We run fishing boats that find fish by looking for flocks of seabirds. We want a fixed-wing fish-finding drone that works from the sea beside the boat, so that one crew can search far more water.

1. It flies a route by itself, takes route changes by radio, and searches for two hours on a charge at 60 km/h or more.
2. It carries a steadied daylight camera and a steadied infrared camera, and nothing else. They must look ahead, 45° to each side and 45° below the horizon.
3. Live video and position reach the boat from 20 km.
4. It takes off from and lands on the sea in waves up to 0.2 m, with no launcher or net. It steers itself on the water at walking pace.
5. It withstands 3 g in flight.
6. Ready to fly, it weighs less than 25 kg, the limit of our operating class.
7. Wingspan is at most 3.5 m. For stowage, the largest piece, on its own stand, fits a space 2.2 m long, 1.4 m wide and 0.85 m high. No other piece is longer than 1.5 m. Two people rig it on deck.
8. It lives in salt spray and strong sun and is hosed down after each flight. Water that gets in must be able to get out.
9. Batteries are charged outside the aircraft.
10. One action by a person alongside stops all propulsion, while steering and radio stay alive.
11. We need 20 a year. This is a premium product: lost fishing days cost us more than the aircraft does, but waste is not welcome.
12. The builder is a small plastics and light-metal shop. It cannot laminate glass or carbon fibre, and 20 a year will not pay for hardened moulds.

## Design

## What the sea and the two hours demand

I budget 18.5 kg in flight and 19.5 kg with the stand. A first sum of the pieces, with harness, adhesive and paint, comes nearer 20.6 kg, so I check loads at 21 kg, or 206 N.

- **Flight, 3 g:** each outer wing panel has about a third of the area, so it lifts about 210 N.
- **Landing:** I take a slam of 46 kPa on the hull bottom, an estimate to be tested. One float may take twice the aircraft's weight upward, 412 N, or 200 N fore and aft.
- **Take-off:** two propellers give 65 N each, 0.63 of the weight.
- **Sun:** red skins may warm by 30 K while the core behind them stays cool.

## Layout

| Choice | Taken | Alternative | Why it loses |
|---|---|---|---|
| Flotation | One hull, two side floats of about 4 L | Two main floats | 20.5 L displaced plus 80% reserve needs 18 L in each, and the batteries still need a fuselage |
| Propulsion | Two propellers, 810 mm apart | One | No steering at walking pace without a water rudder; two give 65 N × 0.405 m = 26 N·m |
| Tail | Two booms behind the motors | Tail on the hull | The hull would grow from 1.38 to about 1.85 m |
| Wing split | Three pieces | Two halves | Each half is 1.55 m, over the limit |
| Camera | In the bow | Under the hull | It would be in the water |

The floats' pylons also carry the wing, so two cross tubes tie hull, floats and wing together. The propeller tips stay 199 mm above the hull's chine.

## A wing without laminate

The wing has about 0.9 m² and spans 3.1 m. Bought carbon tubes carry the bending. At the root the outer spar, 25 × 22 mm, sees 210 N × 0.52 m = 109 N·m; over 614 mm³ that is 178 MPa, moderate for carbon tube.

Sintered skins 1.5 mm thick would weigh about 2.4 kg. Formed ASA of 1.05 mm weighs about 1.8 kg, but needs backing. It is bonded to a lattice of rigid foam with no window wider than 44 mm. Such a skin buckles at a strain of 6.5 × (1.05/44)² = 0.0037; 30 K of sun gives 30 × 0.00009 = 0.0027.

Each outer panel's spar slides 200 mm into the centre spar. A rear pin sets its angle and a sprung latch catches it. One M4 screw a side backs up the latch.

## Hull, floats and cross tubes

Six stringers, five floors and four bulkheads of plywood stiffen the hull. Between the stringers, the planing bottom's strips are at most 53 mm wide: 0.046 × 53² / (2 × 1.8²) = 20 MPa in ASA. The outermost strips, next to the chine, are about 64 mm wide along their curve; they are steeper and arched, and are to be tested, as are the strips behind the step, which are about 90 mm wide. The same sum gives these last 57 MPa, more than ASA's 45 or so, so each needs a stringer down its middle: at 45 mm, 14 MPa.

The cross tubes are 22 × 2.5 mm. With 412 N under one float, shared equally, each sees 206 N × 0.335 m = 69 N·m at the hull's web, or 103 MPa. The middle cable slot is in the rear wall, where vertical bending leaves little stress. A diagonal strut on each side takes the fore-and-aft blow: 200 × 335/215 × 225/68 = 1,030 N, if the tubes are taken as hinged at the hull's web.

## What turns, and what turns it

All motors drive directly; only the servos have gears.

| Axis | Needed | Available |
|---|---|---|
| Propellers | Torque for 65 N thrust, to be bench-tested | 45 A × 0.0477 N·m/A = 2.1 N·m peak, 1.6 rated |
| Elevator | 245 Pa × 0.048 m² × 0.031 m = 0.36 N·m at 72 km/h | 1 N·m rated, 2 peak |
| Ailerons, rudders | 0.25 and 0.09 N·m, same sum | 1 N·m rated, 2 peak |
| Camera roll | Seal drag below 6.4 N at the 12.5 mm hub radius | 0.08 N·m rated |
| Camera tilt | About 1 N·mm of imbalance, plus leads | 30 N·mm rated |

Each control surface turns on a 6 mm carbon tube in three nylon brackets, which need no grease. The camera head runs in two stainless ball bearings. Its leads pass through hollow axes, and end stops keep them from winding up.

The tail's air load is about 245 Pa × 0.17 m² × 0.8 = 33 N, 17 N a boom. At 0.75 m it puts 13 N·m into each 25 mm boom, or 29 MPa.

## Materials and processes for twenty a year

| Pieces | Material | Process, and what it asks |
|---|---|---|
| Hull, float and wing skins | ASA, 1.8, 1.3 and 1.05 mm | Formed on simple tools; sides lean in, edges are trimmed |
| Bow, pylons, nacelles, tail, hatches, control surfaces | PA12 | Sintered without tools; hollow parts need powder holes |
| Frames, stringers, trays | Birch plywood, 3 and 4 mm | Laser-cut, slotted together, sealed |
| Wing cores | Rigid foam | Routed; grooves open upward |
| Spars, booms | Carbon tube | Bought |
| Cross tubes, struts, collars, motor mounts | 6061-T6 | Sawn, milled, turned; struts flattened soft, then hardened to T6 by a heat treater |
| Stand, lids, plates | 5052-H32 | Laser-cut; the stand is folded |
| Wing latches | 316 stainless | Turned, laser-cut, coiled |
| Gaskets | EPDM foam | Laser-cut |

Motors, propellers, servos, cameras, radio, autopilot, batteries, bearings and A4 screws are bought.

## Power, leads and water

Two packs in series give 44.4 V and 1.2 kWh. Take-off at 3.1 kW draws 70 A; one pack's voltage would need 140 A. Pulling the arming key on the aft hatch cuts both motors only. It lies about 0.3 m behind the propellers and is reached from astern.

The motors' supply runs in the front cross tube and signals in the rear one. Motor and servo leads part at blind-mate plugs on the pylons, wing roots and booms. Both radio aerials stand inside the plastic hull, away from the carbon.

Hatch gaskets are squeezed from 3 to 2 mm against stops. Hull, floats, pylons and cross tubes all have drains.

## Building and servicing it

1. Bond the frames, with power case and radio, into the hull bottom. Add the finished bow and the stern cap, then close the deck.
2. Slide in the cross tubes; bolt on pylons and floats.
3. Bolt on the centre wing with its nacelles, then the booms and tail.
4. Fit motors, autopilot and batteries; latch and screw the outer wings; fit the propellers last.

Three screws release the camera head forward. The packs lift out through the fore hatch once their strap and the front holder's two wing screws are undone. The aircraft is lifted off its stand by the cross tubes; the stand's handles carry only the empty stand.

## Check against the brief

1. **Two hours at 60 km/h: to be tested, at risk.** With a maximum lift coefficient of 1.3 it stalls at about 61 km/h at 21 kg, so it must search at 70 or more. Using 82% of the packs leaves 490 W. At 60% drive efficiency that needs a glide ratio near 14, or 12 at the budgeted weight. Either is demanding with a hull and floats. Both cross tubes need fairings, as the bare front one takes 3 of the 15 N of drag allowed; these must leave the tubes' drain holes open and be firm enough to lift by. If tests still fall short, the packs must grow, at more weight: a fifth on top of their 5.3 kg lowers the glide ratio needed from 14 to about 12. Room under the front cross tube is tight, so the fit and the loads must be checked first.
2. **Cameras: partly missed.** At 45° down the lower camera's sight line passes the nose by about 17 mm, but straight ahead, from about 30° down, the 8 mm air probe crosses the view of both cameras. How much it spoils the picture, and steadiness, are to be tested. The probe must move to the antenna mast, above their view, and be calibrated there with the camera head turned every way, as the head disturbs the air close below it. Straight down, the bow blocks the view, a price of the bow position. With only roll and tilt, the picture also turns as the camera looks sideways, and must be turned back on the screen.
3. **20 km link: to be tested.**
4. **Waves and water steering: to be tested.**
5. **3 g: to be tested.** The spars have margin; printed and bonded joints need a proof load.
6. **Under 25 kg: met**, at 18.5 kg budgeted and about 20.6 kg estimated. The excess costs endurance.
7. **Size: met.** Span 3.1 m; body 1.97 × 1.24 × 0.74 m with the propellers at their worst angles; wing panels 1.31 m. Rigging by two is to be tested.
8. **Salt, sun and draining: partly missed.** Pylons and cross tubes drain by themselves. The hull drains with its bow raised, and a float only when turned over, since its bung is in the deck. The closed cells of the wing and tailplane have no drains and rely on their seams. Each float needs a drain plug in its bottom, close beside the keelson, and limber holes in its frames and keelson, and each closed cell a drain hole underneath. Seals and skins are to be tested.
9. **Charging outside: met**, though the hatch has eight screws.
10. **Stop: one key does it**, but it is reached under the wing, behind turning propellers. The master key, 40 mm behind it, cuts steering and radio, so the two need clear marks. The arming key must move to the deck behind the aft hatch, clear of wing, propellers and master key, on longer leads. Reaching it there, under a boom, is to be tested.
11. **Twenty a year:** no hardened mould needed; not costed.
12. **Builder's limits: met**; no laminating. Plastic, foam and plywood cost weight.

The model that follows still lacks these changes. I will not release it for the sea without the moved key and the added stringers; the rest must be in before you take delivery.

design.py (build123d, millimetres) builds the pieces and their assembly, and ends with product, the parts list, where each made piece names the folder of its shop programs. Its other words: bodies: what moves as one, the first standing still; joins: how the copies of a body hold; joints: a tree, each at 0 in the pose drawn; stops: copies that meet at the end of a range; loops: pins that close a linkage; springs: their two ends; cables: drawn only; order: each copy with the way it comes from, and how far; show: about six seconds of the product at work; yearly: how many are made in a year; spec: the ratings, loads, sizes and flows of such a product; drives: what moves each axis; tools: tool points with their payload; balances: it walks, flies, swims or balances. Part 1 of 5:

FILE: design.py
"""HAMADORI 3000, a twin-boom flying-boat drone that searches for fish.

x runs along the wing toward its left tip, y aft from the wing's leading edge, z up from the quay.
"""
import math
from bisect import bisect
from functools import cache

from build123d import *


# ---------------------------------------------------------------- main sizes
SPAN = 3100
TRACK = 810  # between the middle planes of the pylons, floats, booms and fins
SIDES = (1, -1)  # left, right
SEAM = 0.09  # each formed skin stands this far off its seam, for the adhesive
BOND = 0.19  # adhesive between a formed skin and the frames in it
FIT = 0.1  # adhesive on a face or in a machined seat
SOCKET = 0.3  # play of a tube, pin or tab in a sintered or laser-cut hole
PRINT_WALL = 1.5

# ---------------------------------------------------------------- hull
CHINE_Z = 108
HULL_LINES = [  # y, half beam, chine, crown, keel, fullness of the deck
    (-640, 6, 125, 132, 118, 0.55),
    (-630, 24, 123, 143, 108, 0.45),
    (-605, 52, 118, 176, 92, 0.45),
    (-570, 77, 113, 226, 75, 0.55),
    (-525, 98, 109, 252, 66, 0.62),
    (-470, 113, CHINE_Z, 262, 63, 0.66),
    (-330, 130, CHINE_Z, 282, 60, 0.72),
    (-180, 136, CHINE_Z, 291, 55, 0.74),
    (-50, 137, CHINE_Z, 292, 52, 0.76),
    (160, 137, CHINE_Z, 292, 50, 0.76),
    (290, 127, CHINE_Z, 305, 48, 0.70),
    (410, 109, CHINE_Z, 290, 48, 0.64),
    (530, 80, CHINE_Z, 232, 50, 0.62),
    (640, 48, CHINE_Z, 172, 56, 0.62),
    (700, 30, CHINE_Z, 156, 66, 0.62),
    (726, 19, CHINE_Z, 140, 78, 0.60),
    (736, 11, CHINE_Z, 125, 88, 0.58),
]
BOW_Y, STERN_Y = -470, 640  # ring seams of the bow and the stern cap
HULL_WALL = 1.8
KEEL_FULLNESS = 0.3
CHINE_FLANGE, FLOAT_FLANGE, FLANGE_RUN_OUT = 12, 10, 40  # deck and bottom are bonded on these flanges, which also turn the spray
LEAN = 0.08  # both halves of a formed body lean in from their seam
STEP_Y, STEP_Z, STEP_R = 140, 66, 6  # the planing step: place, keel behind it, root radius
STEP_RAKE, AFTERBODY_RISE, DEADRISE = 15, 3, 12  # degrees

# ---------------------------------------------------------------- floats and pylons
FLOAT_Z, FLOAT_TRIM = 192, 1.5  # seam under the wing's leading edge; its rise toward the tail in degrees
FLOAT_LINES = [  # y, half beam, deck above the seam, keel below it
    (-172, 9, 7, 7),
    (-165, 19, 13, 17),
    (-140, 35, 24, 37),
    (-90, 49, 35, 55),
    (0, 57, 42, 65),
    (170, 56, 42, 68),
    (265, 50, 26, 53),
    (345, 41, 11, 33),
    (420, 28, 7, 15),
    (486, 9, 6, 5),
]
FLOAT_WALL, FLOAT_TAIL_R = 1.3, 3
FLOAT_FULLNESS = (0.5, 0.65)  # deck, bottom
PYLON_LINES = [  # z, leading edge, trailing edge, half thickness
    (212, -112, 262, 43),
    (238, -82, 246, 33),
    (266, -32, 216, 28),
    (296, -10, 207, 25),
    (350, -8, 211, 25),
    (400, -7, 224, 25),
    (478, -6, 268, 25),
    (506, -6, 290, 25),
]
PYLON_TOP = 478

# ---------------------------------------------------------------- wing, nacelles, booms and tail
WING_Z, INCIDENCE = 529, 4  # leading edge; degrees
ROOT_CHORD, TIP_CHORD = 330, 238
STUB = 35  # half width of the wing section that is part of a nacelle
ROOT_X, TIP_X = TRACK / 2 + STUB, 1500
WING_SECTION = [(-100, 0), (-75, -0.95), (-50, -1.9), (-30, -2.66), (-15, -3.1), (-5, -2.6), (-1.25, -1.55), (0, 0),
                (1.25, 2.1), (5, 4.7), (15, 8), (30, 9.7), (50, 8.6), (75, 4.65), (100, 0)]  # per cent of the chord, underside first
EDGE = 1.5  # half thickness of all trailing edges
WING_WALL = 1.05
TIP_LINES = [(0, 0, 238, 1), (18, 4, 238, 0.95), (34, 14, 239, 0.8), (45, 32, 240, 0.55), (50, 60, 241, 0.25)]  # out from the skins, leading edge, trailing edge, share of the thickness
THRUST_Z, BOOM_Z, BOOM_D = 523, 531, 25
NACELLE_LINES = [  # y, half width, top, bottom
    (-38, 26.9, 550, 496),
    (-20, 26.9, 550, 496),
    (20, 28, 549, 490),
    (90, 29, 548, 486),
    (200, 29, 555, 486),
    (300, 27, 558, 489),
    (420, 21, 553, 497),
    (475, 16, 549, 513),
    (560, 13.8, 545, 517),
]
NACELLE_END = 336  # seam to the boom fairing
FIN_LINES = [(437, 995, 1154), (BOOM_Z, 905, 1179), (670, 996, 1216)]  # z, leading edge, trailing edge
TAIL_Y, TAIL_CHORD, TAIL_Z = 996, 216, 656
TAIL_THICKNESS = 0.11  # NACA 0011, fins and tailplane
TAIL_WALL = 0.9


# ---------------------------------------------------------------- frames, hatches and equipment in the hull
PLY, RIB_PLY = 4, 3
BULKHEAD_Y = {"fore": -424, "main": -22, "step": 150, "aft": 420}  # front faces
FLOOR_Y = (-262, -182, -102, 30, 80)  # floors that stiffen the planing bottom
STRINGERS = {  # along the bottom: middle plane, top edge, from, to
    "inner": (28, 92, BULKHEAD_Y["fore"], BULKHEAD_Y["step"] + PLY), "outer": (82, 107, BULKHEAD_Y["fore"], BULKHEAD_Y["step"] + PLY), "aft": (45, 116, BULKHEAD_Y["step"], 560),
}
LAP, LIMBER_R = 12, 5  # depth of the notches where a stringer crosses a frame; the holes that let water run to the keel
FRAME_RIM = 22
TAB, TAB_X = 20, 30
TRAY_W, BATTERY_TRAY_Z, POWER_TRAY_Z = 118, 92, 140
WEB_X, WEB_Z, WEB_H = 70, 243, 56
HATCHES = {"fore": (-398, -34, 140, 246, 4), "aft": (165, 395, 140, 256, 3)}  # opening from, to, width; ledge; screws a side
HATCH_R, HATCH_LIP, HATCH_PROUD, HATCH_LEDGE, HATCH_SCREW_IN = 30, 7, 1.3, 12, 6.5
HATCH_HOLE, HATCH_WELL, HATCH_SLOT = 3.6, 6.3, 0.6  # ISO 273 coarse for M3; well for the head; the corner holes are this much longer, since hatch and coaming shrink unequally
GASKET, GASKET_SET, GASKET_STOP = 3, 2, 5.4  # closed-cell foam, free and squeezed; the boss under each screw that sets the squeeze
BATTERY, BATTERY_Y, BATTERY_DROP_Y = (104, 205, 62), -10, -154  # the packs' place puts the centre of gravity at 29% of the mean chord; where they pass the hatch
HOLDER_DEPTH, HOLDER_FOOT, HOLDER_WALL, HOLDER_PLAY, HOLDER_SCREW = 25, 48, 2, 2, (40, 18)  # the cups on both ends of the packs
HOLDER_PAD, HOLDER_PAD_SET, MAIN_FUSE, MAIN_FUSE_Y = 5, 3.5, (52, 24, 22), 34  # foam in each cup, free and squeezed; the fuse on the front cup's foot
STRAP_Y, STRAP_W, STRAP_T = -58, 25, 1.2
BOX, BOX_Y, BOX_WALL, BOX_LIFT, BOX_FOOT, LID_T = (92, 74, 25), -335, 2.5, 5, 8, 2  # avionics box; it stands over the radar on four feet
GLAND_X, GLAND_Z, GLAND_HOLE = 20, 14, 12
AUTOPILOT, AUTOPILOT_PAD, GAP_PAD = (64, 40, 17), 5, (50, 30, 3)  # the gap pad takes its heat to the lid
RADAR, RADAR_EAR, LEAK_SENSOR, LEAK_Z, EAR = (50, 50, 18), 9, (20, 6, 12), 74, 2  # potted modules and their ears
BOW_UNITS = {"gimbal board": (-40, 131, (44, 44, 16)), "airspeed sensor": (32, 138, (26, 30, 16))}  # x and z on the bow's rear wall; size
BOARD, BOARD_Y, BOARD_HOLES, BOARD_LIFT = (100, 130, 1.6), 262, (90, 120), 8  # power board
SOCKETS = {  # the power board's terminals and sockets
    "battery plus": (0, -55), "battery minus": (22, -57), "arming out": (0, -39), "arming in": (0, -20), "left power": (41, -27), "right power": (-41, -27), "master": (-33, -57),
    "left wing": (24, 44), "right wing": (-24, 44), "leak sensor": (32, 57), "autopilot": (6, 57), "radio": (-20, 57), "gimbal": (-33, 57),
}
CASE, CASE_WALL, CASE_PEGS, CASE_SEAL = (112, 152, 66), 2, (44, 100), (134, 31, 5)  # the power board's case; a cable seal lies in each side of it
BATTERY_LEAD, POWER_LEAD, TRUNK_LEAD, DATA_LEAD, SUPPLY_LEAD, SIGNAL_LEAD, SENSOR_LEAD = 6, 4.5, 6, 5, 4, 3.2, 3  # diameters
XT60_PITCH, LOW_ROW, HIGH_ROW = 7.2, 192, 202  # the leads leave the case in two rows
CASE_LEADS = {  # socket and pole: side of the case, row, diameter
    ("battery minus", 0): (1, HIGH_ROW, BATTERY_LEAD), ("battery plus", 0): (-1, HIGH_ROW, BATTERY_LEAD), ("arming out", 0): (1, HIGH_ROW, BATTERY_LEAD), ("arming in", 0): (-1, HIGH_ROW, BATTERY_LEAD),
    **{(f"{hand} power", pole): (side, LOW_ROW, POWER_LEAD) for hand, side in (("left", 1), ("right", -1)) for pole in SIDES},
    ("left wing", 0): (1, HIGH_ROW, TRUNK_LEAD), ("right wing", 0): (-1, HIGH_ROW, TRUNK_LEAD), ("autopilot", 0): (1, HIGH_ROW, DATA_LEAD), ("leak sensor", 0): (1, LOW_ROW, SUPPLY_LEAD),
    ("master", 0): (-1, LOW_ROW, SUPPLY_LEAD), ("radio", 0): (-1, HIGH_ROW, SUPPLY_LEAD), ("gimbal", 0): (-1, LOW_ROW, SUPPLY_LEAD),
}
RADIO, RADIO_Y, AERIAL_X = (86, 56, 18), 372, 28
ARMING_Y, MASTER_Y, VENT_Y, LID_PAD_Z = 215, 255, 345, 306
MAST_Y, MAST_TOP, MAST_D, MAST_SCREW_X = -526, 312, 17, 15
ANTENNA_SEAL, ANTENNA_GROOVE = (12, 2.5), (3.4, 1.9)  # O-ring round the mast's bore: bore, cord; its groove: width, depth
PITOT_Z, PITOT_D, PITOT_TIP, PITOT_ROOT = 125, 8, -758, -616
DRAIN_Z, DRAIN_D, DRAIN_SOCKET, FLOAT_DRAIN_Y = 111, 10, (13, 12), 385  # the stern plug screws into a bonded socket

# ---------------------------------------------------------------- cross beam and pylons
BEAM_Y, BEAM_Z, BEAM_D, BEAM_WALL = (0, 118), 250, 22, 2.5
BEAM_END, PLUG_L, PLUG_FLANGE = 14, 14, 1.5  # past the pylon's middle plane; threaded plug
BEAM_SLOT_W, BEAM_END_SLOT, BEAM_MID_SLOT = 12, (-14, 24), 88  # cable ways: width; centre from the pylon's middle and length; length
BEAM_WEEP_X, BEAM_WEEP_D = 340, 3  # water that gets in by the end slots runs out underneath
SLEEVE_D, SLEEVE_FACE, SLEEVE_PEG = 26, 21, (16.5, 4)  # gland sleeve over each tube's middle slot: the glands' face, a peg's place and size
SLEEVE_DOWEL, SLEEVE_DOWEL_X, DOWEL_SIDE = (3, 8), 52, {"front": -1, "rear": 1}  # each dowel goes in from the nearer hatch
SLEEVE_GLANDS, GLAND_BUSH = {"front": (-33, -11, 11, 33), "rear": (-22, 22)}, (15, 8)  # each gland screws into a bonded bush
POWER_LANE, TRUNK_LANE = 2.6, -4.5  # how far aft of its tube's axis a lead lies
BOOT_D, BOOT_END = 32, 128
COLLAR_W, COLLAR_D, COLLAR_LUG, COLLAR_H, COLLAR_SLIT = 12, 31, 25, 19, 3
COLLAR_X = (138, 353)  # on the front and the rear tube
STRUT_D, STRUT_WALL, STRUT_FLAT, STRUT_END = 12, 1, 22, 7
PAD_X, PAD_R, PLATE_T, PLATE_SCREW_Y = -38, 17, 3, (38, 80)
ESC, ESC_Y, ESC_Z, ESC_SEAT = (32, 100, 3), 58, 372, -19  # heat sink plate: width, length, thickness
ESC_BODY, ESC_SCREW, ESC_PLUG, ESC_PLUG_Z = (27, 74, 17), 44, (22, 16, 11), 20  # its leads leave by angled plugs on its back
PYLON_BOLT_Y, PYLON_PLUG_Y, PYLON_WEB_Y, PYLON_PILOT, PYLON_BOSS = (48, 170), (20, 146), (92, 190), 13, 17
PYLON_PLUG, BOOM_PLUG, NACELLE_DRAIN_Y = (18, 20, 7), (20, 10, 14), (80, 200)  # blind-mate plugs: diameter, length of the socket and of the plug
WEEP_HOLES = [(70, 232, 27), (175, 240, 10), (212, 239, 3)]  # one for each room of a pylon: y, z, inner end
PEG_Y, PEG_D, FLOAT_FRAME_Y = (45, 160), 10, (-30, 190)
KEELSON_Y, KEELSON_TOP, KEELSON_LAP = (-100, 270), -46, 8  # in the floats

# ---------------------------------------------------------------- inside the wing and the tail
SPAR_Y, SPAR_Z = 76, 9  # in the wing's own frame
CENTRE_SPAR, OUTER_SPAR, TIP_SPAR, REAR_PIN = (28, 25.1), (25, 22), (21.9, 20), (8, 6)  # carbon tubes: outside, bore
JOINER, OUTER_SPAR_END, TIP_SPAR_X = 200, 1190, (1110, 1512)
REAR_PIN_Y, REAR_PIN_Z, REAR_PIN_DEPTH = 235, 6.5, 16
OUTER_SPAR_L, REAR_SPAR_HALF = OUTER_SPAR_END - ROOT_X + JOINER, TRACK / 2 - STUB + REAR_PIN_DEPTH
LEAD_Y, LEAD_Z, PLUG_D = 128, 9, 12  # way of the aileron lead, and its plug
CORE_EDGE, CORE_FLAT, LEAD_GROOVE, CORE_CUTTER = 8, 0.1, 8, 20  # the foam ends this far from the trailing edge; more adhesive under its flat; ball mills
CORE_WEB, CORE_WINDOW, CORE_NOSE, CORE_TAIL, CORE_CORNER = 6, 44, 14, 30, 6  # the lattice: no strip of skin is wider than a window
ROOT_GAP, ROOT_FLANGE, ROOT_RIB, TIP_SPIGOT = 0.2, 2, 24, 10
LOCK_Y, LOCK_Z, LOCK_X, LOCK_D, LOCK_NECK, LOCK_TRAVEL = 40, 8, 19, 8, 5, 2.1  # wing lock
LOCK_DOWEL = (3, 24)
WING_TAB, WING_TAB_Y, WING_TAB_Z, WING_SCREW_X, WING_SCREW_SEAT = (16, 16, 10), 185, 7, 27, 18  # a tab on each root rib, screwed in the nacelle
SLIDER_W, SLIDER_T, SLIDER_Z, SLIDER_PIN_Z, LOCK_SPRING = 16, 2, (1, 27), 18.5, (5, 0.5, 13)  # spring: outside, wire, fitted length
BOOM_Y, BOOM_CLAMP = (215, 990), (323, 513.5)  # ends; clamp screw y and z
BOOM_PLAY, BOOM_BOLT_Y, BOOM_BOLT_SEAT, CLAMP_SEAT = 0.2, 280, 16, 10  # a bolt goes through each boom and its socket
TAIL_SPAR, TAIL_SPAR_Y, TAIL_SCREW_Y, TAIL_LEAD_Y = (10, 8), 1027, (1056, 1116), 1086
TAIL_SPAR_HALF = TRACK / 2 + 2.5
TAIL_CENTRE, FIN_PAD = 48, 13  # half width of the tailplane's servo section; its seat off the fin's middle plane

# ---------------------------------------------------------------- control surfaces; their frame has x along the hinge, y aft, and the horn toward -z
FLAP_CHORD, FLAP_R, HINGE_TUBE, HINGE_BORE = 62, 8.5, (6, 4), 6.2  # the bore is reamed
HALF_FLAP = {"aileron": 262, "elevator": 380, "rudder": 84}  # two halves lie on each hinge tube
AILERON_X, RUDDER_Z, ELEVATOR_DROOP = 1130, 545, 15
BRACKET_W, FLAP_PLAY, COVE, REAR_WEB = 4, 0.3, 9.5, 11
HORN_T, HORN_X, HORN_R, PUSHROD = 3, 0.8, 22, 60
LINK_OFF, LINK_L, LINK_THREAD = 3.5, 18, 8  # ball link: centre off the horn, length, thread
SERVO, SERVO_TOP, SERVO_AXIS, SERVO_EAR, SERVO_EAR_Y = (32.5, 35.5, 15), -2, 8.5, (-11, -9), (-30.5, 12)
COVER, COVER_AT, COVER_Z, COVER_T = (54, 66), (-15, -69), -9.5, 1.6
BAY, COVER_SCREWS = (42, 52), (47, 59)

# ---------------------------------------------------------------- drives and camera
MOUNT_Y, MOUNT_D, MOUNT_FLANGE, MOUNT_SPIGOT, MOUNT_BORE = -38, 54, 4, (48, 16), 42
MOUNT_SCREW_AT, MOTOR_PCD, MOTOR_LEAD = 9, 30, 16  # four M4 on 30 mm, the pattern of 41-size outrunners
MOTOR_D, MOTOR_L, MOTOR_SHAFT = 49, 48, 6
PROP_D, PROP_PITCH, PROP_HUB, PROP_SEAT = 432, 254, 12, 57  # 17 x 10 inches; hub; its seat ahead of the motor's base
PROP_ANGLE = (43, -20)
GIMBAL_Y, GIMBAL_Z, BALL_R, BALL_HALF, BALL_GAP = -610, 208, 45, 22, 0.6
BALL_FACE, BALL_SPLIT, LENS_Z, LENS_D, FACE_SCREW_Z = -37, -11, 12.5, 20, 33
YOKE_BACK, SEAL_Y, ROLL_BEARING_Y, HUB_END, ARM_SCREW = 54, 56, 63, 72, (45, 27)
ROLL_BEARING, TILT_BEARING, ROLL_LEAD = (37, 25, 7), (32, 20, 7), 11.5  # bearings 6805 and 6804; the roll motor's leads off its axis
GIMBAL_LEAD, GIMBAL_LANE, HUB_BORE, TRUNNION_BORE = 2, 1.1, 7, 17  # the leads, how far off the axes they lie, and their ways
TRUNNION_LANES, ARM_POCKET, TILT_FLOAT = [(3, 4.2), (5.2, 3)], (30, 39), 1.2  # the cameras' leads in the trunnion; room for their loop; end play of the tilt bearing
COUNTERWEIGHT, COUNTERWEIGHT_Y = (12, 30), 33  # balances the cameras about the tilt axis
ROLL_SWING, TILT_DOWN, TILT_UP, OVERRUN = 90, 90, 20, 5  # degrees; the end stops, which keep the leads from winding up, lie this far past the ranges
ROLL_PEG, TILT_PEG, ROLL_RIDGE_W = (41, 6, 4), (28, 5, 3.6), 8  # stop pegs: height over the axis, diameter, length; the ridge that the roll peg meets
HOUSING_R, HOUSING_RIM, HOUSING_TAIL_R, HOUSING_END = 52, 8, 31, 92
HOUSING_SCREW_R, ROLL_MOTOR, TILT_MOTOR = 25, (35, 20, 9.5), (28, 13, 6)  # motors: diameter, length, radius of the screws

# ---------------------------------------------------------------- cradle
CRADLE_T, CRADLE_BEND_R, CRADLE_HALF, CRADLE_LEAN, CRADLE_SIDE = 1.5, 3, 182, 22, 104  # its sides end under the chine flange
CRADLE_FOOT_Y, CRADLE_TOP_Y, CRADLE_TONGUE = (-372, -52), (-333, -18), (110, 290)  # tongue: half width, end
CRADLE_BREAK = 0.3  # on both faces, along the outline and round the windows
SADDLE_Y, SADDLE_T = (-170, 260), 20  # middles of the saddles, two plies each
HANDLE_Y, HANDLE_PITCH, HANDLE_UP = -240, 80, 16  # the handles carry the empty stand; the aircraft is lifted off it by its cross tubes

# ---------------------------------------------------------------- holes for screws
CLEAR = {2: 2.4, 2.2: 2.6, 2.9: 3.3, 3: 3.4, 4: 4.5, 5: 5.5, 6: 6.6}
PILOT = {2.2: 1.7, 2.9: 2.3}  # thread-forming screws in PA12
INSERT_L, INSERT_HOLE = {3: 4, 4: 8.1, 6: 12.7}, {3: 4, 4: 5.6, 6: 8}  # heat-set inserts as sold; their knurls are 0.6 to 0.7 larger than these holes
LIMITER, BUSH_D = (8, 6.2), 8  # steel sleeves round the M6 bolts in PA12: outside, bore; hole for a cable bush


# ================================================================ lines and lofts
def faired(rows, at):
    """A table of offsets read at any station, on curves that pass through its rows and never overshoot them."""
    k = min(max(bisect([r[0] for r in rows], at) - 1, 0), len(rows) - 2)
    step = rows[k + 1][0] - rows[k][0]
    t = (at - rows[k][0]) / step
    rate = lambda i, j: (rows[i + 1][j] - rows[i][j]) / (rows[i + 1][0] - rows[i][0])

    def slope(i, j):
        p, q = rate(max(i - 1, 0), j), rate(min(i, len(rows) - 2), j)
        return 2 * p * q / (p + q) if p * q > 0 else 0

    return [(1 + 2 * t) * (1 - t) ** 2 * rows[k][j] + t * t * (3 - 2 * t) * rows[k + 1][j]
            + step * t * (1 - t) * ((1 - t) * slope(k, j) - t * slope(k + 1, j)) for j in range(1, len(rows[0]))]


def spaced(first, last, count, crowd=0.0):
    """Stations from first to last; crowd draws them together toward both ends."""
    shares = [k / (count - 1) for k in range(count)]
    return [first + (last - first) * (s - crowd * math.sin(2 * math.pi * s) / (2 * math.pi)) for s in shares]


def arch(half, height, fullness, t, lean=LEAN):
    """A point (x + iz) of an arch: t is 0 and 2 at its feet and 1 at its crown. Fullness 0.55 is an ellipse."""
    if t > 1:
        return -arch(half, height, fullness, 2 - t, lean).conjugate()
    a, d = complex(half, 0), complex(0, height)
    b, c = complex(half - min(lean * abs(height), 0.3 * half) * fullness, fullness * height), complex(fullness * half, height)
    if t < 0:
        return a + 3 * t * (b - a)
    return (1 - t) ** 3 * a + 3 * t * (1 - t) * ((1 - t) * b + t * c) + t ** 3 * d


def inset(shape, station, t, wall):
    """The point t of a section, moved to its left by a wall that is measured square to the lofted surface."""
    along = shape(station, t + 1e-4) - shape(station, t - 1e-4)
    inward = 1j * along / abs(along)
    taper = ((shape(station + 0.1, t) - shape(station - 0.1, t)) / inward).real / 0.2
    return shape(station, t) + inward * wall * math.hypot(1, taper)


def outline(place, *runs):
    """A face bounded by one spline through each run of points, closed by a straight line if need be."""
    runs = [[Vector(place(p)) for p in run] for run in runs]
    edges = [Edge.make_spline(run, parameters=list(range(len(run)))) for run in runs]
    if (runs[-1][-1] - runs[0][0]).length > 1e-6:
        edges.append(Edge.make_line(runs[-1][-1], runs[0][0]))
    return Face(Wire(edges))


def lofted(sections, ruled=False):
    with BuildPart() as body:
        loft(sections, ruled=ruled)
    return body.part


def across(y):
    return lambda p: (p.real, y, p.imag)


def half_body(shape, stations, wall):
    """The deck or the bottom of a hull, less a wall; it reaches a little past its seam."""
    return lofted([outline(across(y), [inset(shape, y, t, wall) for t in spaced(-0.1, 2.1, 23)]) for y in stations])


def whole_section(deck, bottom, y, wall=0.0):
    """A closed section of a hull, less a wall, with a corner at each chine."""
    above, below = ([inset(shape, y, t, wall) for t in spaced(0, 2, 21)] for shape in (deck, bottom))
    left = complex(min(above[0].real, below[-1].real), deck(y, 0).imag)
    right = -left.conjugate()
    return outline(across(y), [left, *above[1:-1], right], [right, *below[1:-1], left])


def hull_deck(y, t):
    half, chine, crown, _, fullness = faired(HULL_LINES, y)
    return 1j * chine + arch(half, crown - chine, fullness, t)


def hull_bottom(y, t):
    half, chine, _, keel, _ = faired(HULL_LINES, y)
    return 1j * chine - arch(half, chine - keel, KEEL_FULLNESS, t)


def float_deck(y, t):
    half, crown, _ = faired(FLOAT_LINES, y)
    return arch(half, crown, FLOAT_FULLNESS[0], t)


def float_bottom(y, t):
    half, _, keel = faired(FLOAT_LINES, y)
    return -arch(half, keel, FLOAT_FULLNESS[1], t)


HULL_STATIONS = spaced(BOW_Y - 20, STERN_Y + 20, 30)


@cache
def deck_body(wall=0.0):
    return half_body(hull_deck, HULL_STATIONS, wall)


@cache
def afterbody_cut(wall=0.0):
    """What the step and the raised afterbody take off the bottom."""
    tan = lambda degrees: math.tan(math.radians(degrees))
    top, reach = STEP_Z + wall / math.cos(math.radians(DEADRISE)), 700
    front = STEP_Y - wall / math.cos(math.radians(STEP_RAKE)) + (top - STEP_Z) * tan(STEP_RAKE)
    with BuildPart() as cut:
        with BuildSketch(Plane.YZ) as side:
            Polygon((front, top), (front - 90 * tan(STEP_RAKE), top - 90), (front + reach, top - 90), (front + reach, top + reach * tan(AFTERBODY_RISE)), align=None)
            fillet(side.vertices().sort_by_distance((front, top))[0], STEP_R + wall)
        extrude(amount=170, dir=(1, 0, tan(DEADRISE)))
        mirror(about=Plane.YZ)
    return cut.part


@cache
def bottom_body(wall=0.0):
    return half_body(hull_bottom, HULL_STATIONS, wall) - afterbody_cut(wall)


@cache
def float_body(shape, wall=0.0):
    return half_body(shape, spaced(FLOAT_LINES[0][0] + wall, FLOAT_LINES[-1][0] - wall, 34, 0.85), wall)


def hull_plug(stations, wall=0.0):
    return lofted([whole_section(hull_deck, hull_bottom, y, wall) for y in stations])


def chord_at(x):
    return ROOT_CHORD + (TIP_CHORD - ROOT_CHORD) * max(abs(x) - ROOT_X, 0) / (TIP_X - ROOT_X)


WING_TABLE = [(math.copysign(math.sqrt(abs(at) / 100), at), height / 100) for at, height in WING_SECTION]


def wing_point(chord, s):
    """A point (y + iz) of the wing section: s is 1 at the upper trailing edge, 0 at the nose, -1 at the lower one."""
    return complex(chord * s * s, chord * faired(WING_TABLE, s)[0] + EDGE * s * abs(s))


def wing_section(x, chord, wall=0.0, front=0.0, thickness=1.0):
    end = math.sqrt(1 - max(wall, 16 * (wall + 0.3 - EDGE)) / chord)
    points = [inset(lambda _, s: wing_point(chord, -s), 0, s, wall) for s in spaced(-end, end, 37)]
    return outline(lambda p: (x, front + p.real, p.imag * thickness), points)


@cache
def wing_body(first, last, wall=0.0):
    """The wing between two stations, less a wall; the taper of an outer panel runs on past its ends."""
    chord = lambda x: ROOT_CHORD + (TIP_CHORD - ROOT_CHORD) * (abs(x) - ROOT_X) / (TIP_X - ROOT_X) * (first * last > 0)
    return lofted([wing_section(x, chord(x), wall) for x in (first, last)], ruled=True)


def streamlined(front, rear, half, edge=EDGE):
    """Points (y + i thickness) round a symmetric NACA section."""
    form = lambda u: 2.969 * u ** 0.5 - 1.26 * u - 3.516 * u ** 2 + 2.843 * u ** 3 - 1.036 * u ** 4
    return [complex(front + (rear - front) * s * s, math.copysign(half * form(s * s) + edge * s ** 4, s)) for s in spaced(1, -1, 25)]


def level(z):
    return lambda p: (p.imag, p.real, z)


@cache
def pylon_body(low, high, wall=0.0):
    sections = []
    for z in spaced(low, high, max(4, round((high - low) / 14))):
        front, rear, half = faired(PYLON_LINES, z)
        sections.append(outline(level(z), streamlined(front + 2 * wall, rear - 5 * wall, half - wall, EDGE - wall / 2)))
    return lofted(sections)


@cache
def nacelle_body(first, last, wall=0.0):
    sections = []
    for y in spaced(first, last, 24, 0.5):
        half, top, bottom = faired(NACELLE_LINES, y)
        sections.append(Face(Wire(Edge.make_ellipse((top - bottom) / 2 - wall, half - wall, Plane((0, y, (top + bottom) / 2), (0, 0, -1), (0, 1, 0))))))
    return lofted(sections)


@cache
def fin_body(wall=0.0):
    rows = [(z + wall * (1 - k), front, rear) for k, (z, front, rear) in enumerate(FIN_LINES)]
    return lofted([outline(level(z), streamlined(front + 1.5 * wall, rear - 3 * wall, TAIL_THICKNESS * (rear - front) / 2 - wall, EDGE - wall)) for z, front, rear in rows], ruled=True)


def tail_section(wall=0.0):
    """The tailplane's section, on Plane.YZ about its chord line."""
    return outline(lambda p: (p.real, p.imag), streamlined(TAIL_Y + wall, TAIL_Y + TAIL_CHORD - 3 * wall, TAIL_THICKNESS * TAIL_CHORD / 2 - wall, EDGE - wall))


WING = Pos(0, 0, WING_Z) * Rot(-INCIDENCE, 0, 0)
FLOAT = Pos(0, 0, FLOAT_Z) * Rot(FLOAT_TRIM, 0, 0)
OUTRIGGERS = [Pos(side * TRACK / 2, 0, 0) for side in SIDES]


# ================================================================ features that many pieces share
UP = (Align.CENTER, Align.CENTER, Align.MIN)
DOWN = (Align.CENTER, Align.CENTER, Align.MAX)


def facing(x, y, z, way):
    """A place whose z axis points the given way."""
    return Plane((x, y, z), x_dir=(0, 1, 0) if abs(way[0]) > 0.99 else (1, 0, 0), z_dir=way).location


def station(y):
    """The plane across the hull at y: x to the left wing, y up, z toward the nose."""
    return Plane.XZ.offset(-y)


def upright(x):
    """The place of a plate that is drawn in y and z and starts at x."""
    return Plane.YZ.offset(x).location


def rod(start, end, d):
    way = Vector(end) - Vector(start)
    return Solid.make_cylinder(d / 2, way.length, Plane(start, z_dir=way))


def block(xs, ys, zs):
    return Solid.make_box(*(abs(b - a) for a, b in (xs, ys, zs)), Plane((min(xs), min(ys), min(zs))))


def bore(place, d, depth, lead_in=0.5):
    """A bore down the -z of a place, with its lead-in chamfer."""
    with BuildPart() as tool:
        with BuildSketch(Plane.XZ):
            Polygon((0, 0.5), (0, -depth), (d / 2, -depth), (d / 2, -lead_in), (d / 2 + lead_in + 0.5, 0.5), align=None)
        revolve()
    return place * tool.part


def turned(*profile):
    """A solid of revolution about z through points (radius, z)."""
    with BuildPart() as body:
        with BuildSketch(Plane.XZ):
            Polygon(*profile, align=None)
        revolve()
    return body.part


def grid(x_pitch, y_pitch, x=0.0, y=0.0):
    return [(x + i * x_pitch / 2, y + j * y_pitch / 2) for i in SIDES for j in SIDES]


def ring_of(radius, count, start=0.0):
    return [(radius * math.cos(a := math.radians(start + 360 * k / count)), radius * math.sin(a)) for k in range(count)]


# ================================================================ hull
def hatch_outline(name, grow=0.0):
    first, last, width, _, _ = HATCHES[name]
    with BuildSketch() as plan:
        with Locations((0, (first + last) / 2)):
            RectangleRounded(width + 2 * grow, last - first + 2 * grow, HATCH_R + grow)
    return plan.sketch


def hatch_prism(name, grow, bottom=200.0):
    return Solid.extrude(Pos(0, 0, bottom) * hatch_outline(name, grow).face(), (0, 0, 330 - bottom))


def hatch_screws(name):
    first, last, width, _, count = HATCHES[name]
    return [(side * (width / 2 - HATCH_SCREW_IN), y) for side in SIDES for y in spaced(first + HATCH_R + 4, last - HATCH_R - 4, count)]


def hatch_holes(name, d):
    """A circle at each screw of a hatch; those in the corners are drawn out to slots along the hull."""
    screws = hatch_screws(name)
    ends = (screws[0][1], screws[-1][1])
    with BuildSketch() as holes:
        with Locations([(x, y) for x, y in screws if y not in ends]):
            Circle(d / 2)
        with Locations([(x, y) for x, y in screws if y in ends]):
            SlotCenterToCenter(HATCH_SLOT, d, rotation=90)
    return holes.sketch


def hull_flange():
    """The plan of the chine flange, which runs out toward the bow and the stern cap."""
    edge = [(faired(HULL_LINES, y)[0] + CHINE_FLANGE, y) for y in spaced(BOW_Y + FLANGE_RUN_OUT, STERN_Y - FLANGE_RUN_OUT, 20)]
    fore, aft = ((faired(HULL_LINES, y)[0] + 1, y) for y in (BOW_Y, STERN_Y))
    with BuildSketch() as plan:
        with BuildLine():
            Polyline((0, BOW_Y), fore, edge[0])
            Spline(*edge)
            Polyline(edge[-1], aft, (0, STERN_Y), (0, BOW_Y))
        make_face()
        mirror(about=Plane.YZ)
    return plan.sketch


def make_deck():
    with BuildPart() as deck:
        add(deck_body() & block((-200, 200), (BOW_Y, STERN_Y), (CHINE_Z + SEAM, 400)))
        extrude(Pos(0, 0, CHINE_Z + SEAM) * hull_flange(), amount=HULL_WALL, dir=(0, 0, 1))
        add(deck_body(HULL_WALL), mode=Mode.SUBTRACT)
        add([hatch_prism(name, 0) for name in HATCHES], mode=Mode.SUBTRACT)
        add([rod((-200, y, BEAM_Z), (200, y, BEAM_Z), BEAM_D + 1) for y in BEAM_Y], mode=Mode.SUBTRACT)
    return deck.part


def make_hull_bottom():
    with BuildPart() as bottom:
        add(bottom_body() & block((-200, 200), (BOW_Y, STERN_Y), (0, CHINE_Z - SEAM)))
        fillet(bottom.edges().filter_by(GeomType.BSPLINE).filter_by(lambda e: STEP_Y - 10 < e.bounding_box().min.Y < e.bounding_box().max.Y < STEP_Y), HULL_WALL)  # the step's edge
        extrude(Pos(0, 0, CHINE_Z - SEAM) * hull_flange(), amount=HULL_WALL, dir=(0, 0, -1))
        add(bottom_body(HULL_WALL), mode=Mode.SUBTRACT)
    return bottom.part


GIMBAL = Pos(0, GIMBAL_Y, GIMBAL_Z)
AFT = Rot(-90, 0, 0)  # turns a piece's z axis aft
HOUSING_FLOOR = HOUSING_END + 2 + GASKET_SET  # behind the motor plate and its gasket
HOUSING_SCREWS = ring_of(HOUSING_SCREW_R, 3, 90)
UNIT_SCREWS = [(x + side * (size[0] / 2 + 4), z) for x, z, size in BOW_UNITS.values() for side in SIDES]


def gimbal_socket(grow, start, end):
    return turned((0, start), (HOUSING_R + grow, start), (HOUSING_R + grow, 58 + grow / 2), (HOUSING_TAIL_R + grow, 74 + grow / 2), (HOUSING_TAIL_R + grow, end), (0, end))


def roll_ridge():
    """Lies round the lower side of the gimbal's socket; the yoke's peg stops on its two ends."""
    peg_r, peg_d, _ = ROLL_PEG
    free = ROLL_SWING + OVERRUN + math.degrees(math.asin(peg_d / 2 / peg_r))
    with BuildPart() as ridge:
        with BuildSketch(Plane.YZ.rotated((0, 0, free))):
            with Locations((-peg_r, YOKE_BACK + 1)):
                Rectangle(ROLL_RIDGE_W, HOUSING_END - YOKE_BACK, align=(Align.CENTER, Align.MIN))
        revolve(revolution_arc=360 - 2 * free)
        add(gimbal_socket(PRINT_WALL / 2, 0, HOUSING_END), mode=Mode.INTERSECT)
    return ridge.part


def make_bow():
    nose, wall_y = HULL_LINES[0][0], BOW_Y - BOND
    socket = GIMBAL * AFT
    with BuildPart() as room:
        add(hull_plug(spaced(nose + 28, wall_y - 2, 10), PRINT_WALL))
        add(socket * gimbal_socket(PRINT_WALL + SOCKET / 2, -20, HOUSING_FLOOR + 2.5), mode=Mode.SUBTRACT)
        add([rod((x, wall_y - 9, z), (x, wall_y, z), 7) for x, z in UNIT_SCREWS], mode=Mode.SUBTRACT)
        add([block((side * 8, side * 11), (MAST_Y - 24, MAST_Y + 10), (GIMBAL_Z + 20, 300)) for side in SIDES], mode=Mode.SUBTRACT)  # ribs under the mast
    with BuildPart() as bow:
        add(hull_plug(spaced(nose, wall_y, 15, 0.7)))
        add(hull_plug(spaced(wall_y - 1, wall_y + 14, 3), HULL_WALL + BOND))  # spigot in the hull
        add(hull_plug(spaced(wall_y, wall_y + 16, 3), HULL_WALL + 2.2), mode=Mode.SUBTRACT)
        add(room.part, mode=Mode.SUBTRACT)
        add(socket * gimbal_socket(SOCKET / 2, -20, HOUSING_FLOOR), mode=Mode.SUBTRACT)
        add(socket * roll_ridge())
        with Locations([socket * Pos(x, y, HOUSING_FLOOR) for x, y in HOUSING_SCREWS]):
            Cylinder(GASKET_STOP / 2, GASKET_SET, align=DOWN)
        with BuildSketch(Plane(socket).offset(HOUSING_FLOOR - GASKET_SET)):
            Circle(16)
            with Locations(HOUSING_SCREWS):
                Circle(CLEAR[3] / 2)
        extrude(amount=GASKET_SET + 4, mode=Mode.SUBTRACT)
        with BuildSketch(station(wall_y + 1)):
            with Locations((0, GIMBAL_Z)):
                Circle(36)  # hand hole
            with Locations((0, 80)):
                Circle(6)  # limber hole
        extrude(amount=4, mode=Mode.SUBTRACT)
        add([rod((x, wall_y - 7.5, z), (x, wall_y + 1, z), PILOT[2.2]) for x, z in UNIT_SCREWS], mode=Mode.SUBTRACT)
        add(rod((0, nose - 1, PITOT_Z), (0, PITOT_ROOT, PITOT_Z), PITOT_D + SOCKET), mode=Mode.SUBTRACT)
        add(rod((0, nose, PITOT_Z), (0, nose + 34, PITOT_Z), 6), mode=Mode.SUBTRACT)
        add(rod((0, MAST_Y, 246), (0, MAST_Y, 270), 11), mode=Mode.SUBTRACT)
    return bow.part


def make_stern_cap():
    end, wall_y = HULL_LINES[-1][0], STERN_Y + BOND
    with BuildPart() as cap:
        add(hull_plug(spaced(wall_y, end, 10, 0.6)) - afterbody_cut())
        add(hull_plug(spaced(wall_y - 14, wall_y + 1, 3), HULL_WALL + BOND) - afterbody_cut(HULL_WALL + BOND))  # spigot in the hull
        add(hull_plug(spaced(wall_y - 16, end - 16, 8), HULL_WALL + 2) - afterbody_cut(HULL_WALL + 1.8), mode=Mode.SUBTRACT)
        add([bore(facing(0, end, DRAIN_Z, (0, 1, 0)), DRAIN_SOCKET[0] + SOCKET, DRAIN_SOCKET[1]), rod((0, end - 20, DRAIN_Z), (0, end, DRAIN_Z), DRAIN_D)], mode=Mode.SUBTRACT)
    return cap.part


def make_mast():
    with BuildPart() as mast:
        add(turned((0, 240), (15, 240), (12, 252), (MAST_D / 2, 260), (MAST_D / 2, MAST_TOP - 18), (21, MAST_TOP - 4), (21, MAST_TOP), (0, MAST_TOP)))
        add(Pos(0, -MAST_Y, 0) * hull_plug(spaced(MAST_Y - 24, MAST_Y + 24, 5), -FIT), mode=Mode.SUBTRACT)
        add(rod((0, 0, 248.5), (0, 0, 256), 10.6))  # spigot in the bow
        add(rod((0, 0, 240), (0, 0, MAST_TOP), 7.5), mode=Mode.SUBTRACT)
        with BuildSketch(Plane.XY.offset(MAST_TOP)):  # O-ring groove
            Circle(ANTENNA_SEAL[0] / 2 + ANTENNA_GROOVE[0])
            Circle(ANTENNA_SEAL[0] / 2, mode=Mode.SUBTRACT)
        extrude(amount=-ANTENNA_GROOVE[1], mode=Mode.SUBTRACT)
        with Locations([(side * MAST_SCREW_X, 0, MAST_TOP - 3) for side in SIDES]):
            Cylinder(3.1, 30, align=DOWN, mode=Mode.SUBTRACT)
            Cylinder(CLEAR[3] / 2, 3, align=UP, mode=Mode.SUBTRACT)
    return mast.part


def frame_outline(y, wall):
    """The hull's section at y less a wall, drawn on Plane.XY."""
    with BuildSketch() as frame:
        add(station(y).to_local_coords(whole_section(hull_deck, hull_bottom, y, wall)))
        if y > STEP_Y:
            keel = STEP_Z + wall / math.cos(math.radians(DEADRISE)) + (y - STEP_Y + wall) * math.tan(math.radians(AFTERBODY_RISE))
            rise = 170 * math.tan(math.radians(DEADRISE))
            Polygon((0, keel), (-170, keel + rise), (-170, 0), (170, 0), (170, keel + rise), align=None, mode=Mode.SUBTRACT)
    return frame.sketch


def frame_edge(front):
    """A frame's outline, taken at the face where the hull is narrower, with a limber hole over the keel and a slot for each stringer."""
    with BuildSketch() as edge:
        add(frame_outline(front + PLY * (front > STEP_Y), HULL_WALL + BOND))
        with Locations((0, edge.sketch.bounding_box().min.Y + 2)):
            Circle(8, mode=Mode.SUBTRACT)
        for x, top, first, last in STRINGERS.values():
            if first <= front < last:
                with Locations([(side * x, 0) for side in SIDES]):
                    Rectangle(PLY + SOCKET, 2 * (top - LAP), mode=Mode.SUBTRACT)
    return edge.sketch


def make_floor_frame(y):
    """It reaches from chine to chine; the battery tray lies in its notch."""
    with BuildPart() as frame:
        with BuildSketch():
            add(frame_edge(y))
            Rectangle(400, 2 * STRINGERS["outer"][1], mode=Mode.INTERSECT)
            with Locations((0, BATTERY_TRAY_Z)):
                Rectangle(TRAY_W + SOCKET, 40, align=(Align.CENTER, Align.MIN), mode=Mode.SUBTRACT)
        extrude(amount=PLY)
    return frame.part


def make_stringer(name):
    """Drawn in y and z; its lower edge is taken at its outboard face, where the bottom is higher."""
    x, top, first, last = STRINGERS[name]
    frames = sorted(y for y in (*BULKHEAD_Y.values(), *FLOOR_Y) if first <= y < last)
    plane = Plane.YZ.offset(x + PLY / 2)
    side = plane.to_local_coords((bottom_body(HULL_WALL + BOND) & block((0, x + PLY / 2), (first, last), (0, CHINE_Z))).faces().filter_by(Plane.YZ).sort_by(Axis.X)[-1])
    sole = lambda y: (side & Pos(y, 0) * Face.make_rect(0.1, 400)).bounding_box().min.Y
    with BuildPart() as stringer:
        with BuildSketch():
            add(side)
            with Locations((first, CHINE_Z - 1)):
                Rectangle(last - first, 20, align=(Align.MIN, Align.MIN))
            Rectangle(2000, 2 * top, mode=Mode.INTERSECT)
            with Locations([(y + PLY / 2, top) for y in frames]):
                Rectangle(PLY + SOCKET, 2 * LAP, mode=Mode.SUBTRACT)
            with Locations([(y - 28, sole(y - 28)) for y in frames[1:]]):
                Circle(LIMBER_R, mode=Mode.SUBTRACT)
            if name == "inner":
                with Locations([(y, top) for y in DOUBLER_Y]):
                    Rectangle(DOUBLER_L + SOCKET, 2 * PLY + SOCKET, mode=Mode.SUBTRACT)
                with Locations((STRAP_Y, top)):
                    Rectangle(STRAP_W + 2, 5, mode=Mode.SUBTRACT)
                with Locations((0, LEAK_Z + 3)):
                    Circle(4, mode=Mode.SUBTRACT)  # for the leak sensor's lead
        extrude(amount=PLY)
    return stringer.part


def make_bulkhead(name):
    y = BULKHEAD_Y[name]
    trays = {"fore": [BATTERY_TRAY_Z], "main": [], "step": [BATTERY_TRAY_Z, POWER_TRAY_Z], "aft": [POWER_TRAY_Z]}[name]
    sill = (POWER_TRAY_Z if y > STEP_Y else BATTERY_TRAY_Z) + FRAME_RIM
    carries_beam = name in ("main", "step")
    with BuildSketch() as window:
        add(outline(lambda p: (p.real, p.imag), [inset(hull_deck, y, t, FRAME_RIM) for t in spaced(0, 2, 21)]))
        Rectangle(400, 2 * sill, mode=Mode.SUBTRACT)
        if carries_beam:
            with Locations([(side * WEB_X, 0) for side in SIDES]):
                Rectangle(20, 800, mode=Mode.SUBTRACT)
        if name == "main":  # the battery tray runs through it
            with Locations((0, BATTERY_TRAY_Z)):
                Rectangle(2 * WEB_X - 20, 2 * FRAME_RIM, align=(Align.CENTER, Align.MIN))
    with BuildPart() as bulkhead:
        with BuildSketch():
            add(frame_edge(y))
            add(window.sketch, mode=Mode.SUBTRACT)
            for tray in trays:
                with Locations([(side * TAB_X, tray + PLY / 2) for side in SIDES]):
                    Rectangle(TAB + SOCKET, PLY + SOCKET, mode=Mode.SUBTRACT)
            if carries_beam:
                with Locations([(side * WEB_X, WEB_Z) for side in SIDES]):
                    Rectangle(PLY + SOCKET, TAB + SOCKET, mode=Mode.SUBTRACT)
            if y > STEP_Y:
                with Locations((0, POWER_TRAY_Z - 21)):
                    SlotOverall(70, 20, mode=Mode.SUBTRACT)
        extrude(amount=PLY)
    return bulkhead.part


def make_beam_web():
    first, last = BULKHEAD_Y["main"] + PLY, BULKHEAD_Y["step"]
    with BuildPart() as web:
        with BuildSketch():
            with Locations(((first + last) / 2, WEB_Z)):
                Rectangle(last - first, WEB_H)
                Rectangle(last - first + 2 * PLY, TAB)
            with Locations((sum(BEAM_Y) / 2, WEB_Z)):
                SlotOverall(62, 28, mode=Mode.SUBTRACT)
            with Locations([(y, BEAM_Z) for y in BEAM_Y]):
                Circle((BEAM_D + SOCKET) / 2, mode=Mode.SUBTRACT)
                with Locations((SLEEVE_PEG[0], 0)):
                    Circle((SLEEVE_PEG[1] + SOCKET) / 2, mode=Mode.SUBTRACT)
        extrude(amount=PLY)
    return web.part


def tray_outline(first, last):
    with BuildSketch() as plan:
        with Locations((0, (first + last) / 2)):
            Rectangle(TRAY_W, last - first)
            with Locations([(side * TAB_X, 0) for side in SIDES]):
                Rectangle(TAB, last - first + 2 * PLY)
    return plan.sketch


BOX_FEET = grid(BOX[0] + 13, BOX[1] - 34, 0, BOX_Y)
BOX_SCREWS = grid(BOX[0] - 9, BOX[1] - 9)
BOX_GLANDS = [*((side * GLAND_X, end) for end in SIDES for side in SIDES), (0, -1)]  # x and the wall; the last takes the static hose
HOLDER_Y = [BATTERY_Y + end * (BATTERY[1] / 2 + HOLDER_PAD_SET) for end in SIDES]  # rear, front
DOUBLER_Y, DOUBLER_L = [y + end * HOLDER_SCREW[1] for y, end in zip(HOLDER_Y, SIDES)], 36
HOLDER_SCREWS = [(side * HOLDER_SCREW[0], y) for y in DOUBLER_Y for side in SIDES]
TEE_NUT = (6.5, 6.8, 17, 1.2)  # M5 x 8: barrel and its length, flange and its thickness
HOLDER_ROOM = (BATTERY[0] + 2 * HOLDER_PLAY, 2 * (BATTERY[2] + HOLDER_PLAY))
BOARD_SCREWS, CASE_SCREWS = grid(*BOARD_HOLES), grid(CASE[0] - 16, CASE[1] - 9)
SEAL_X = (CASE[0] - CASE_SEAL[2]) / 2
RADIO_SCREWS = [(side * (RADIO[0] / 2 + 4), RADIO_Y) for side in SIDES]
RADAR_SCREWS = [(side * (RADAR[0] / 2 + RADAR_EAR), BOX_Y) for side in SIDES]


def make_battery_tray():
    with BuildPart() as tray:
        with BuildSketch():
            add(tray_outline(BULKHEAD_Y["fore"] + PLY, BULKHEAD_Y["step"]))
            with Locations([(side * (TRAY_W + BATTERY[0]) / 4, STRAP_Y) for side in SIDES]):
                Rectangle((TRAY_W - BATTERY[0]) / 2, STRAP_W + 2, mode=Mode.SUBTRACT)
            with Locations([(0, (a + b + PLY) / 2) for a, b in ((FLOOR_Y[0], FLOOR_Y[1]), (BULKHEAD_Y["main"], FLOOR_Y[3]), (FLOOR_Y[3], FLOOR_Y[4]))]):
                RectangleRounded(70, 40, 8, mode=Mode.SUBTRACT)
            with Locations((0, BOX_Y - 66)):
                SlotOverall(70, 18, mode=Mode.SUBTRACT)
            with Locations((0, BOX_Y)):
                RectangleRounded(RADAR[0] + 1, RADAR[1] + 1, 2, mode=Mode.SUBTRACT)
            with Locations(BOX_FEET + RADAR_SCREWS):
                Circle(2, mode=Mode.SUBTRACT)
            with Locations(HOLDER_SCREWS):
                Circle((TEE_NUT[0] + SOCKET) / 2, mode=Mode.SUBTRACT)
        extrude(amount=PLY)
    return tray.part


def make_tray_doubler():
    with BuildPart() as doubler:
        with BuildSketch():
            RectangleRounded(TRAY_W, DOUBLER_L, 4)
            with Locations([(side * HOLDER_SCREW[0], 0) for side in SIDES]):
                Circle(TEE_NUT[0] / 2, mode=Mode.SUBTRACT)
        extrude(amount=PLY)
    return doubler.part


def make_power_tray():
    with BuildPart() as tray:
        with BuildSketch():
            add(tray_outline(BULKHEAD_Y["step"] + PLY, BULKHEAD_Y["aft"]))
            with Locations((0, BOARD_Y)):
                RectangleRounded(76, 80, 8, mode=Mode.SUBTRACT)
            with Locations(grid(*CASE_PEGS, 0, BOARD_Y)):
                Circle(3 + SOCKET / 2, mode=Mode.SUBTRACT)
            with Locations((0, RADIO_Y)):
                RectangleRounded(64, 36, 8, mode=Mode.SUBTRACT)
            with Locations(RADIO_SCREWS):
                Circle(2, mode=Mode.SUBTRACT)
        extrude(amount=PLY)
    return tray.part


def holder_window():
    """The packs' leads, plugs and pull tabs pass here."""
    with BuildSketch() as window:
        RectangleRounded(HOLDER_ROOM[0] - 28, HOLDER_ROOM[1] - 28, 10)
    return window.sketch


def make_holder_pad():
    with BuildPart() as pad:
        with BuildSketch():
            RectangleRounded(HOLDER_ROOM[0] - 1, HOLDER_ROOM[1] - 1, 2)
            add(holder_window(), mode=Mode.SUBTRACT)
        extrude(amount=HOLDER_PAD)
    return pad.part

def make_battery_holder():
    """A cup round one end of both packs; they lie toward -y, its foot toward +y."""
    half, height, wall = HOLDER_ROOM[0] / 2, HOLDER_ROOM[1], HOLDER_WALL
    with BuildPart() as holder:
        with BuildSketch(Plane.YZ):
            Polygon((-HOLDER_DEPTH, 0), (HOLDER_FOOT, 0), (HOLDER_FOOT, 3), (wall, 70), (wall, height + wall), (-HOLDER_DEPTH, height + wall), align=None)
        extrude(amount=half + wall, both=True)
        with BuildSketch():  # the packs' room, flared at its mouth
            Polygon(*[(side * x, y) for side in SIDES for x, y in ((half, 0), (half, 5 - HOLDER_DEPTH), (half + 1, -HOLDER_DEPTH))[::side]], align=None)
        extrude(amount=height, mode=Mode.SUBTRACT)
        with BuildSketch(Plane.YZ):
            Polygon((-HOLDER_DEPTH, height + 1), (-HOLDER_DEPTH, height), (5 - HOLDER_DEPTH, height), align=None)
        extrude(amount=half, both=True, mode=Mode.SUBTRACT)
        add(block((-half, half), (wall, HOLDER_FOOT), (3, height + wall)), mode=Mode.SUBTRACT)
        with BuildSketch(station(wall)):
            with Locations((0, height / 2)):
                add(holder_window())
        extrude(amount=wall, mode=Mode.SUBTRACT)
        with Locations([(side * HOLDER_SCREW[0], HOLDER_SCREW[1]) for side in SIDES]):
            Cylinder(CLEAR[5] / 2, 3, align=UP, mode=Mode.SUBTRACT)
    return holder.part


def make_coaming(name):
    ledge = HATCHES[name][3]
    with BuildPart() as coaming:
        add(hatch_prism(name, HATCH_LIP, ledge - 2.5) & deck_body(-HATCH_PROUD))
        add(deck_body(-SEAM) - hatch_prism(name, -BOND), mode=Mode.SUBTRACT)
        add([hatch_prism(name, -1.7, ledge), hatch_prism(name, -HATCH_LEDGE)], mode=Mode.SUBTRACT)
        with Locations([(x, y, ledge) for x, y in hatch_screws(name)]):
            Cylinder(4, 9, align=DOWN)
            Cylinder(INSERT_HOLE[3] / 2, INSERT_L[3], align=DOWN, mode=Mode.SUBTRACT)
            Cylinder(CLEAR[3] / 2, 7.5, align=DOWN, mode=Mode.SUBTRACT)
    return coaming.part


def make_hatch_gasket(name):
    with BuildPart() as gasket:
        with BuildSketch():
            add(hatch_outline(name, -2.2))
            add(hatch_outline(name, -HATCH_LEDGE), mode=Mode.SUBTRACT)
            add(hatch_holes(name, GASKET_STOP + SOCKET), mode=Mode.SUBTRACT)
        extrude(amount=GASKET)
    return gasket.part


def make_hatch(name):
    sole = HATCHES[name][3] + GASKET_SET
    pads = [(ARMING_Y, 22), (MASTER_Y, 22), (VENT_Y, 12)] * (name == "aft")  # both keys and the vent: place, hole
    with BuildPart() as room:
        add([hatch_prism(name, -3.3, sole + 2.5), hatch_prism(name, -HATCH_LEDGE)])
        add(deck_body(0.05), mode=Mode.INTERSECT)
        for x, y in hatch_screws(name):
            add(block((x - math.copysign(4.3, x), 2 * x), (y - 4.7, y + 4.7), (sole + 0.5, 330)), mode=Mode.SUBTRACT)
    with BuildPart() as hatch:
        add(hatch_prism(name, -2.1, sole) & deck_body(-HATCH_PROUD))
        add(room.part, mode=Mode.SUBTRACT)
        extrude(Pos(0, 0, sole) * hatch_holes(name, GASKET_STOP), amount=GASKET_SET, dir=(0, 0, -1))
        extrude(Pos(0, 0, sole + 2.5) * hatch_holes(name, HATCH_WELL), amount=80, dir=(0, 0, 1), mode=Mode.SUBTRACT)
        extrude(Pos(0, 0, sole + 2.5) * hatch_holes(name, HATCH_HOLE), amount=5, dir=(0, 0, -1), mode=Mode.SUBTRACT)
        for y, d in pads:
            with Locations((0, y, LID_PAD_Z)):
                Cylinder(d / 2 + 5, 14, align=DOWN)
                Cylinder((d + SOCKET) / 2, 20, align=DOWN, mode=Mode.SUBTRACT)
    return hatch.part


def make_avionics_box():
    width, length, height = BOX
    with BuildPart() as box:
        with BuildSketch():
            RectangleRounded(width, length, 4.5)
        extrude(amount=height)
        with BuildSketch(Plane.XY.offset(-BOX_LIFT)):
            with Locations([(x - math.copysign(4, x), y - BOX_Y) for x, y in BOX_FEET]):
                SlotOverall(18, 10)
            with Locations([(x, y - BOX_Y) for x, y in BOX_FEET]):
                Circle(CLEAR[3] / 2, mode=Mode.SUBTRACT)
        extrude(amount=BOX_FOOT)
        with BuildSketch(Plane.XY.offset(BOX_WALL)):
            RectangleRounded(width - 2 * BOX_WALL, length - 2 * BOX_WALL, 2)
            with Locations(BOX_SCREWS):
                RectangleRounded(11, 11, 4, mode=Mode.SUBTRACT)
        extrude(amount=height, mode=Mode.SUBTRACT)
        with Locations([(x, y, height + GASKET_SET) for x, y in BOX_SCREWS]):
            Cylinder(GASKET_STOP / 2, GASKET_SET, align=DOWN)
            Hole(PILOT[2.9] / 2, 13)
        add([rod((x, 0, GLAND_Z), (x, end * length, GLAND_Z), GLAND_HOLE + SOCKET) for x, end in BOX_GLANDS], mode=Mode.SUBTRACT)
    return box.part


def lid_gasket(size, screws):
    with BuildPart() as gasket:
        with BuildSketch():
            RectangleRounded(size[0], size[1], 4.5)
            with BuildSketch(mode=Mode.SUBTRACT):
                Rectangle(size[0] - 9, size[1] - 9)
                with Locations(screws):
                    Circle(6, mode=Mode.SUBTRACT)
            with Locations(screws):
                Circle((GASKET_STOP + SOCKET) / 2, mode=Mode.SUBTRACT)
        extrude(amount=GASKET)
    return gasket.part


def flat_lid(size, screws):
    """Aluminium, so that it gives off the heat of what it covers."""
    with BuildPart() as lid:
        with BuildSketch():
            RectangleRounded(size[0], size[1], 4.5)
            with Locations(screws):
                Circle(CLEAR[2.9] / 2, mode=Mode.SUBTRACT)
        extrude(amount=LID_T)
    return lid.part


def make_avionics_gasket():
    return lid_gasket(BOX, BOX_SCREWS)


def make_avionics_lid():
    return flat_lid(BOX, BOX_SCREWS)


def make_power_case():
    """A tub that stands watertight to well above the waterline; the leads lie in the seals in its sides."""
    (width, length, height), (seal_l, seal_h, seal_t) = CASE, CASE_SEAL
    with BuildPart() as case:
        with BuildSketch():
            RectangleRounded(width, length, 4.5)
        extrude(amount=height)
        with BuildSketch(Plane.XY.offset(CASE_WALL)):
            RectangleRounded(width - 2 * CASE_WALL, length - 2 * CASE_WALL, 2.5)
        extrude(amount=height, mode=Mode.SUBTRACT)
        with Locations([(x, y, height) for x, y in CASE_SCREWS]):
            Box(12, 8, 14, align=DOWN)
        with Locations([(side * SEAL_X, 0, height) for side in SIDES]):
            Box(seal_t, seal_l + 6, seal_h + 2, align=DOWN)  # frame round each seal
            Box(seal_t, seal_l + 2 * FIT, seal_h + FIT, align=DOWN, mode=Mode.SUBTRACT)
        with Locations([(x, y, height + GASKET_SET) for x, y in CASE_SCREWS]):
            Cylinder(GASKET_STOP / 2, GASKET_SET, align=DOWN)
            Hole(PILOT[2.9] / 2, 13)
        with Locations([(x, y, BOARD_LIFT) for x, y in BOARD_SCREWS]):
            Cylinder(4, BOARD_LIFT, align=DOWN)
            Cylinder(INSERT_HOLE[3] / 2, INSERT_L[3], align=DOWN, mode=Mode.SUBTRACT)
            Cylinder(CLEAR[3] / 2, BOARD_LIFT - CASE_WALL, align=DOWN, mode=Mode.SUBTRACT)
        with Locations(grid(*CASE_PEGS)):
            Cylinder(3, PLY - 0.5, align=DOWN)  # pegs in the tray
    return case.part


def make_case_seal(side):
    """Drawn in y and z, down from the case's rim; it is slit with a knife from its top edge to each hole, and closed with sealant"""
    length, height, thickness = CASE_SEAL
    with BuildPart() as seal:
        with BuildSketch():
            Rectangle(length, height, align=(Align.CENTER, Align.MAX))
            for (name, pole), (lead_side, row, d) in CASE_LEADS.items():
                if lead_side == side:
                    with Locations((SOCKETS[name][1] + pole * XT60_PITCH / 2, row - POWER_TRAY_Z - PLY - CASE[2])):
                        Circle(d / 2, mode=Mode.SUBTRACT)
        extrude(amount=thickness)
    return seal.part


def make_case_gasket():
    return lid_gasket(CASE, CASE_SCREWS)


def make_case_lid():
    return flat_lid(CASE, CASE_SCREWS)


def make_autopilot_pad():
    with BuildPart() as pad:
        with BuildSketch():
            RectangleRounded(64, 36, 4)
            RectangleRounded(44, 16, 4, mode=Mode.SUBTRACT)
        extrude(amount=AUTOPILOT_PAD)
    return pad.part


def make_power_board():
    with BuildPart() as board:
        with BuildSketch():
            RectangleRounded(*BOARD[:2], 3)
            with Locations(grid(*BOARD_HOLES)):
                Circle(1.6, mode=Mode.SUBTRACT)
        extrude(amount=BOARD[2])
    return board.part


# ================================================================ cross beam, floats and pylons
BEAM_HALF = TRACK / 2 + BEAM_END
BEAM_BORE, COLLAR_BORE = BEAM_D - 2 * BEAM_WALL, BEAM_D + 0.04
STRUT_ENDS = [(COLLAR_X[0], BEAM_Y[0] + COLLAR_LUG), (COLLAR_X[1], BEAM_Y[1] - COLLAR_LUG)]
STRUT_PITCH = math.dist(*STRUT_ENDS)
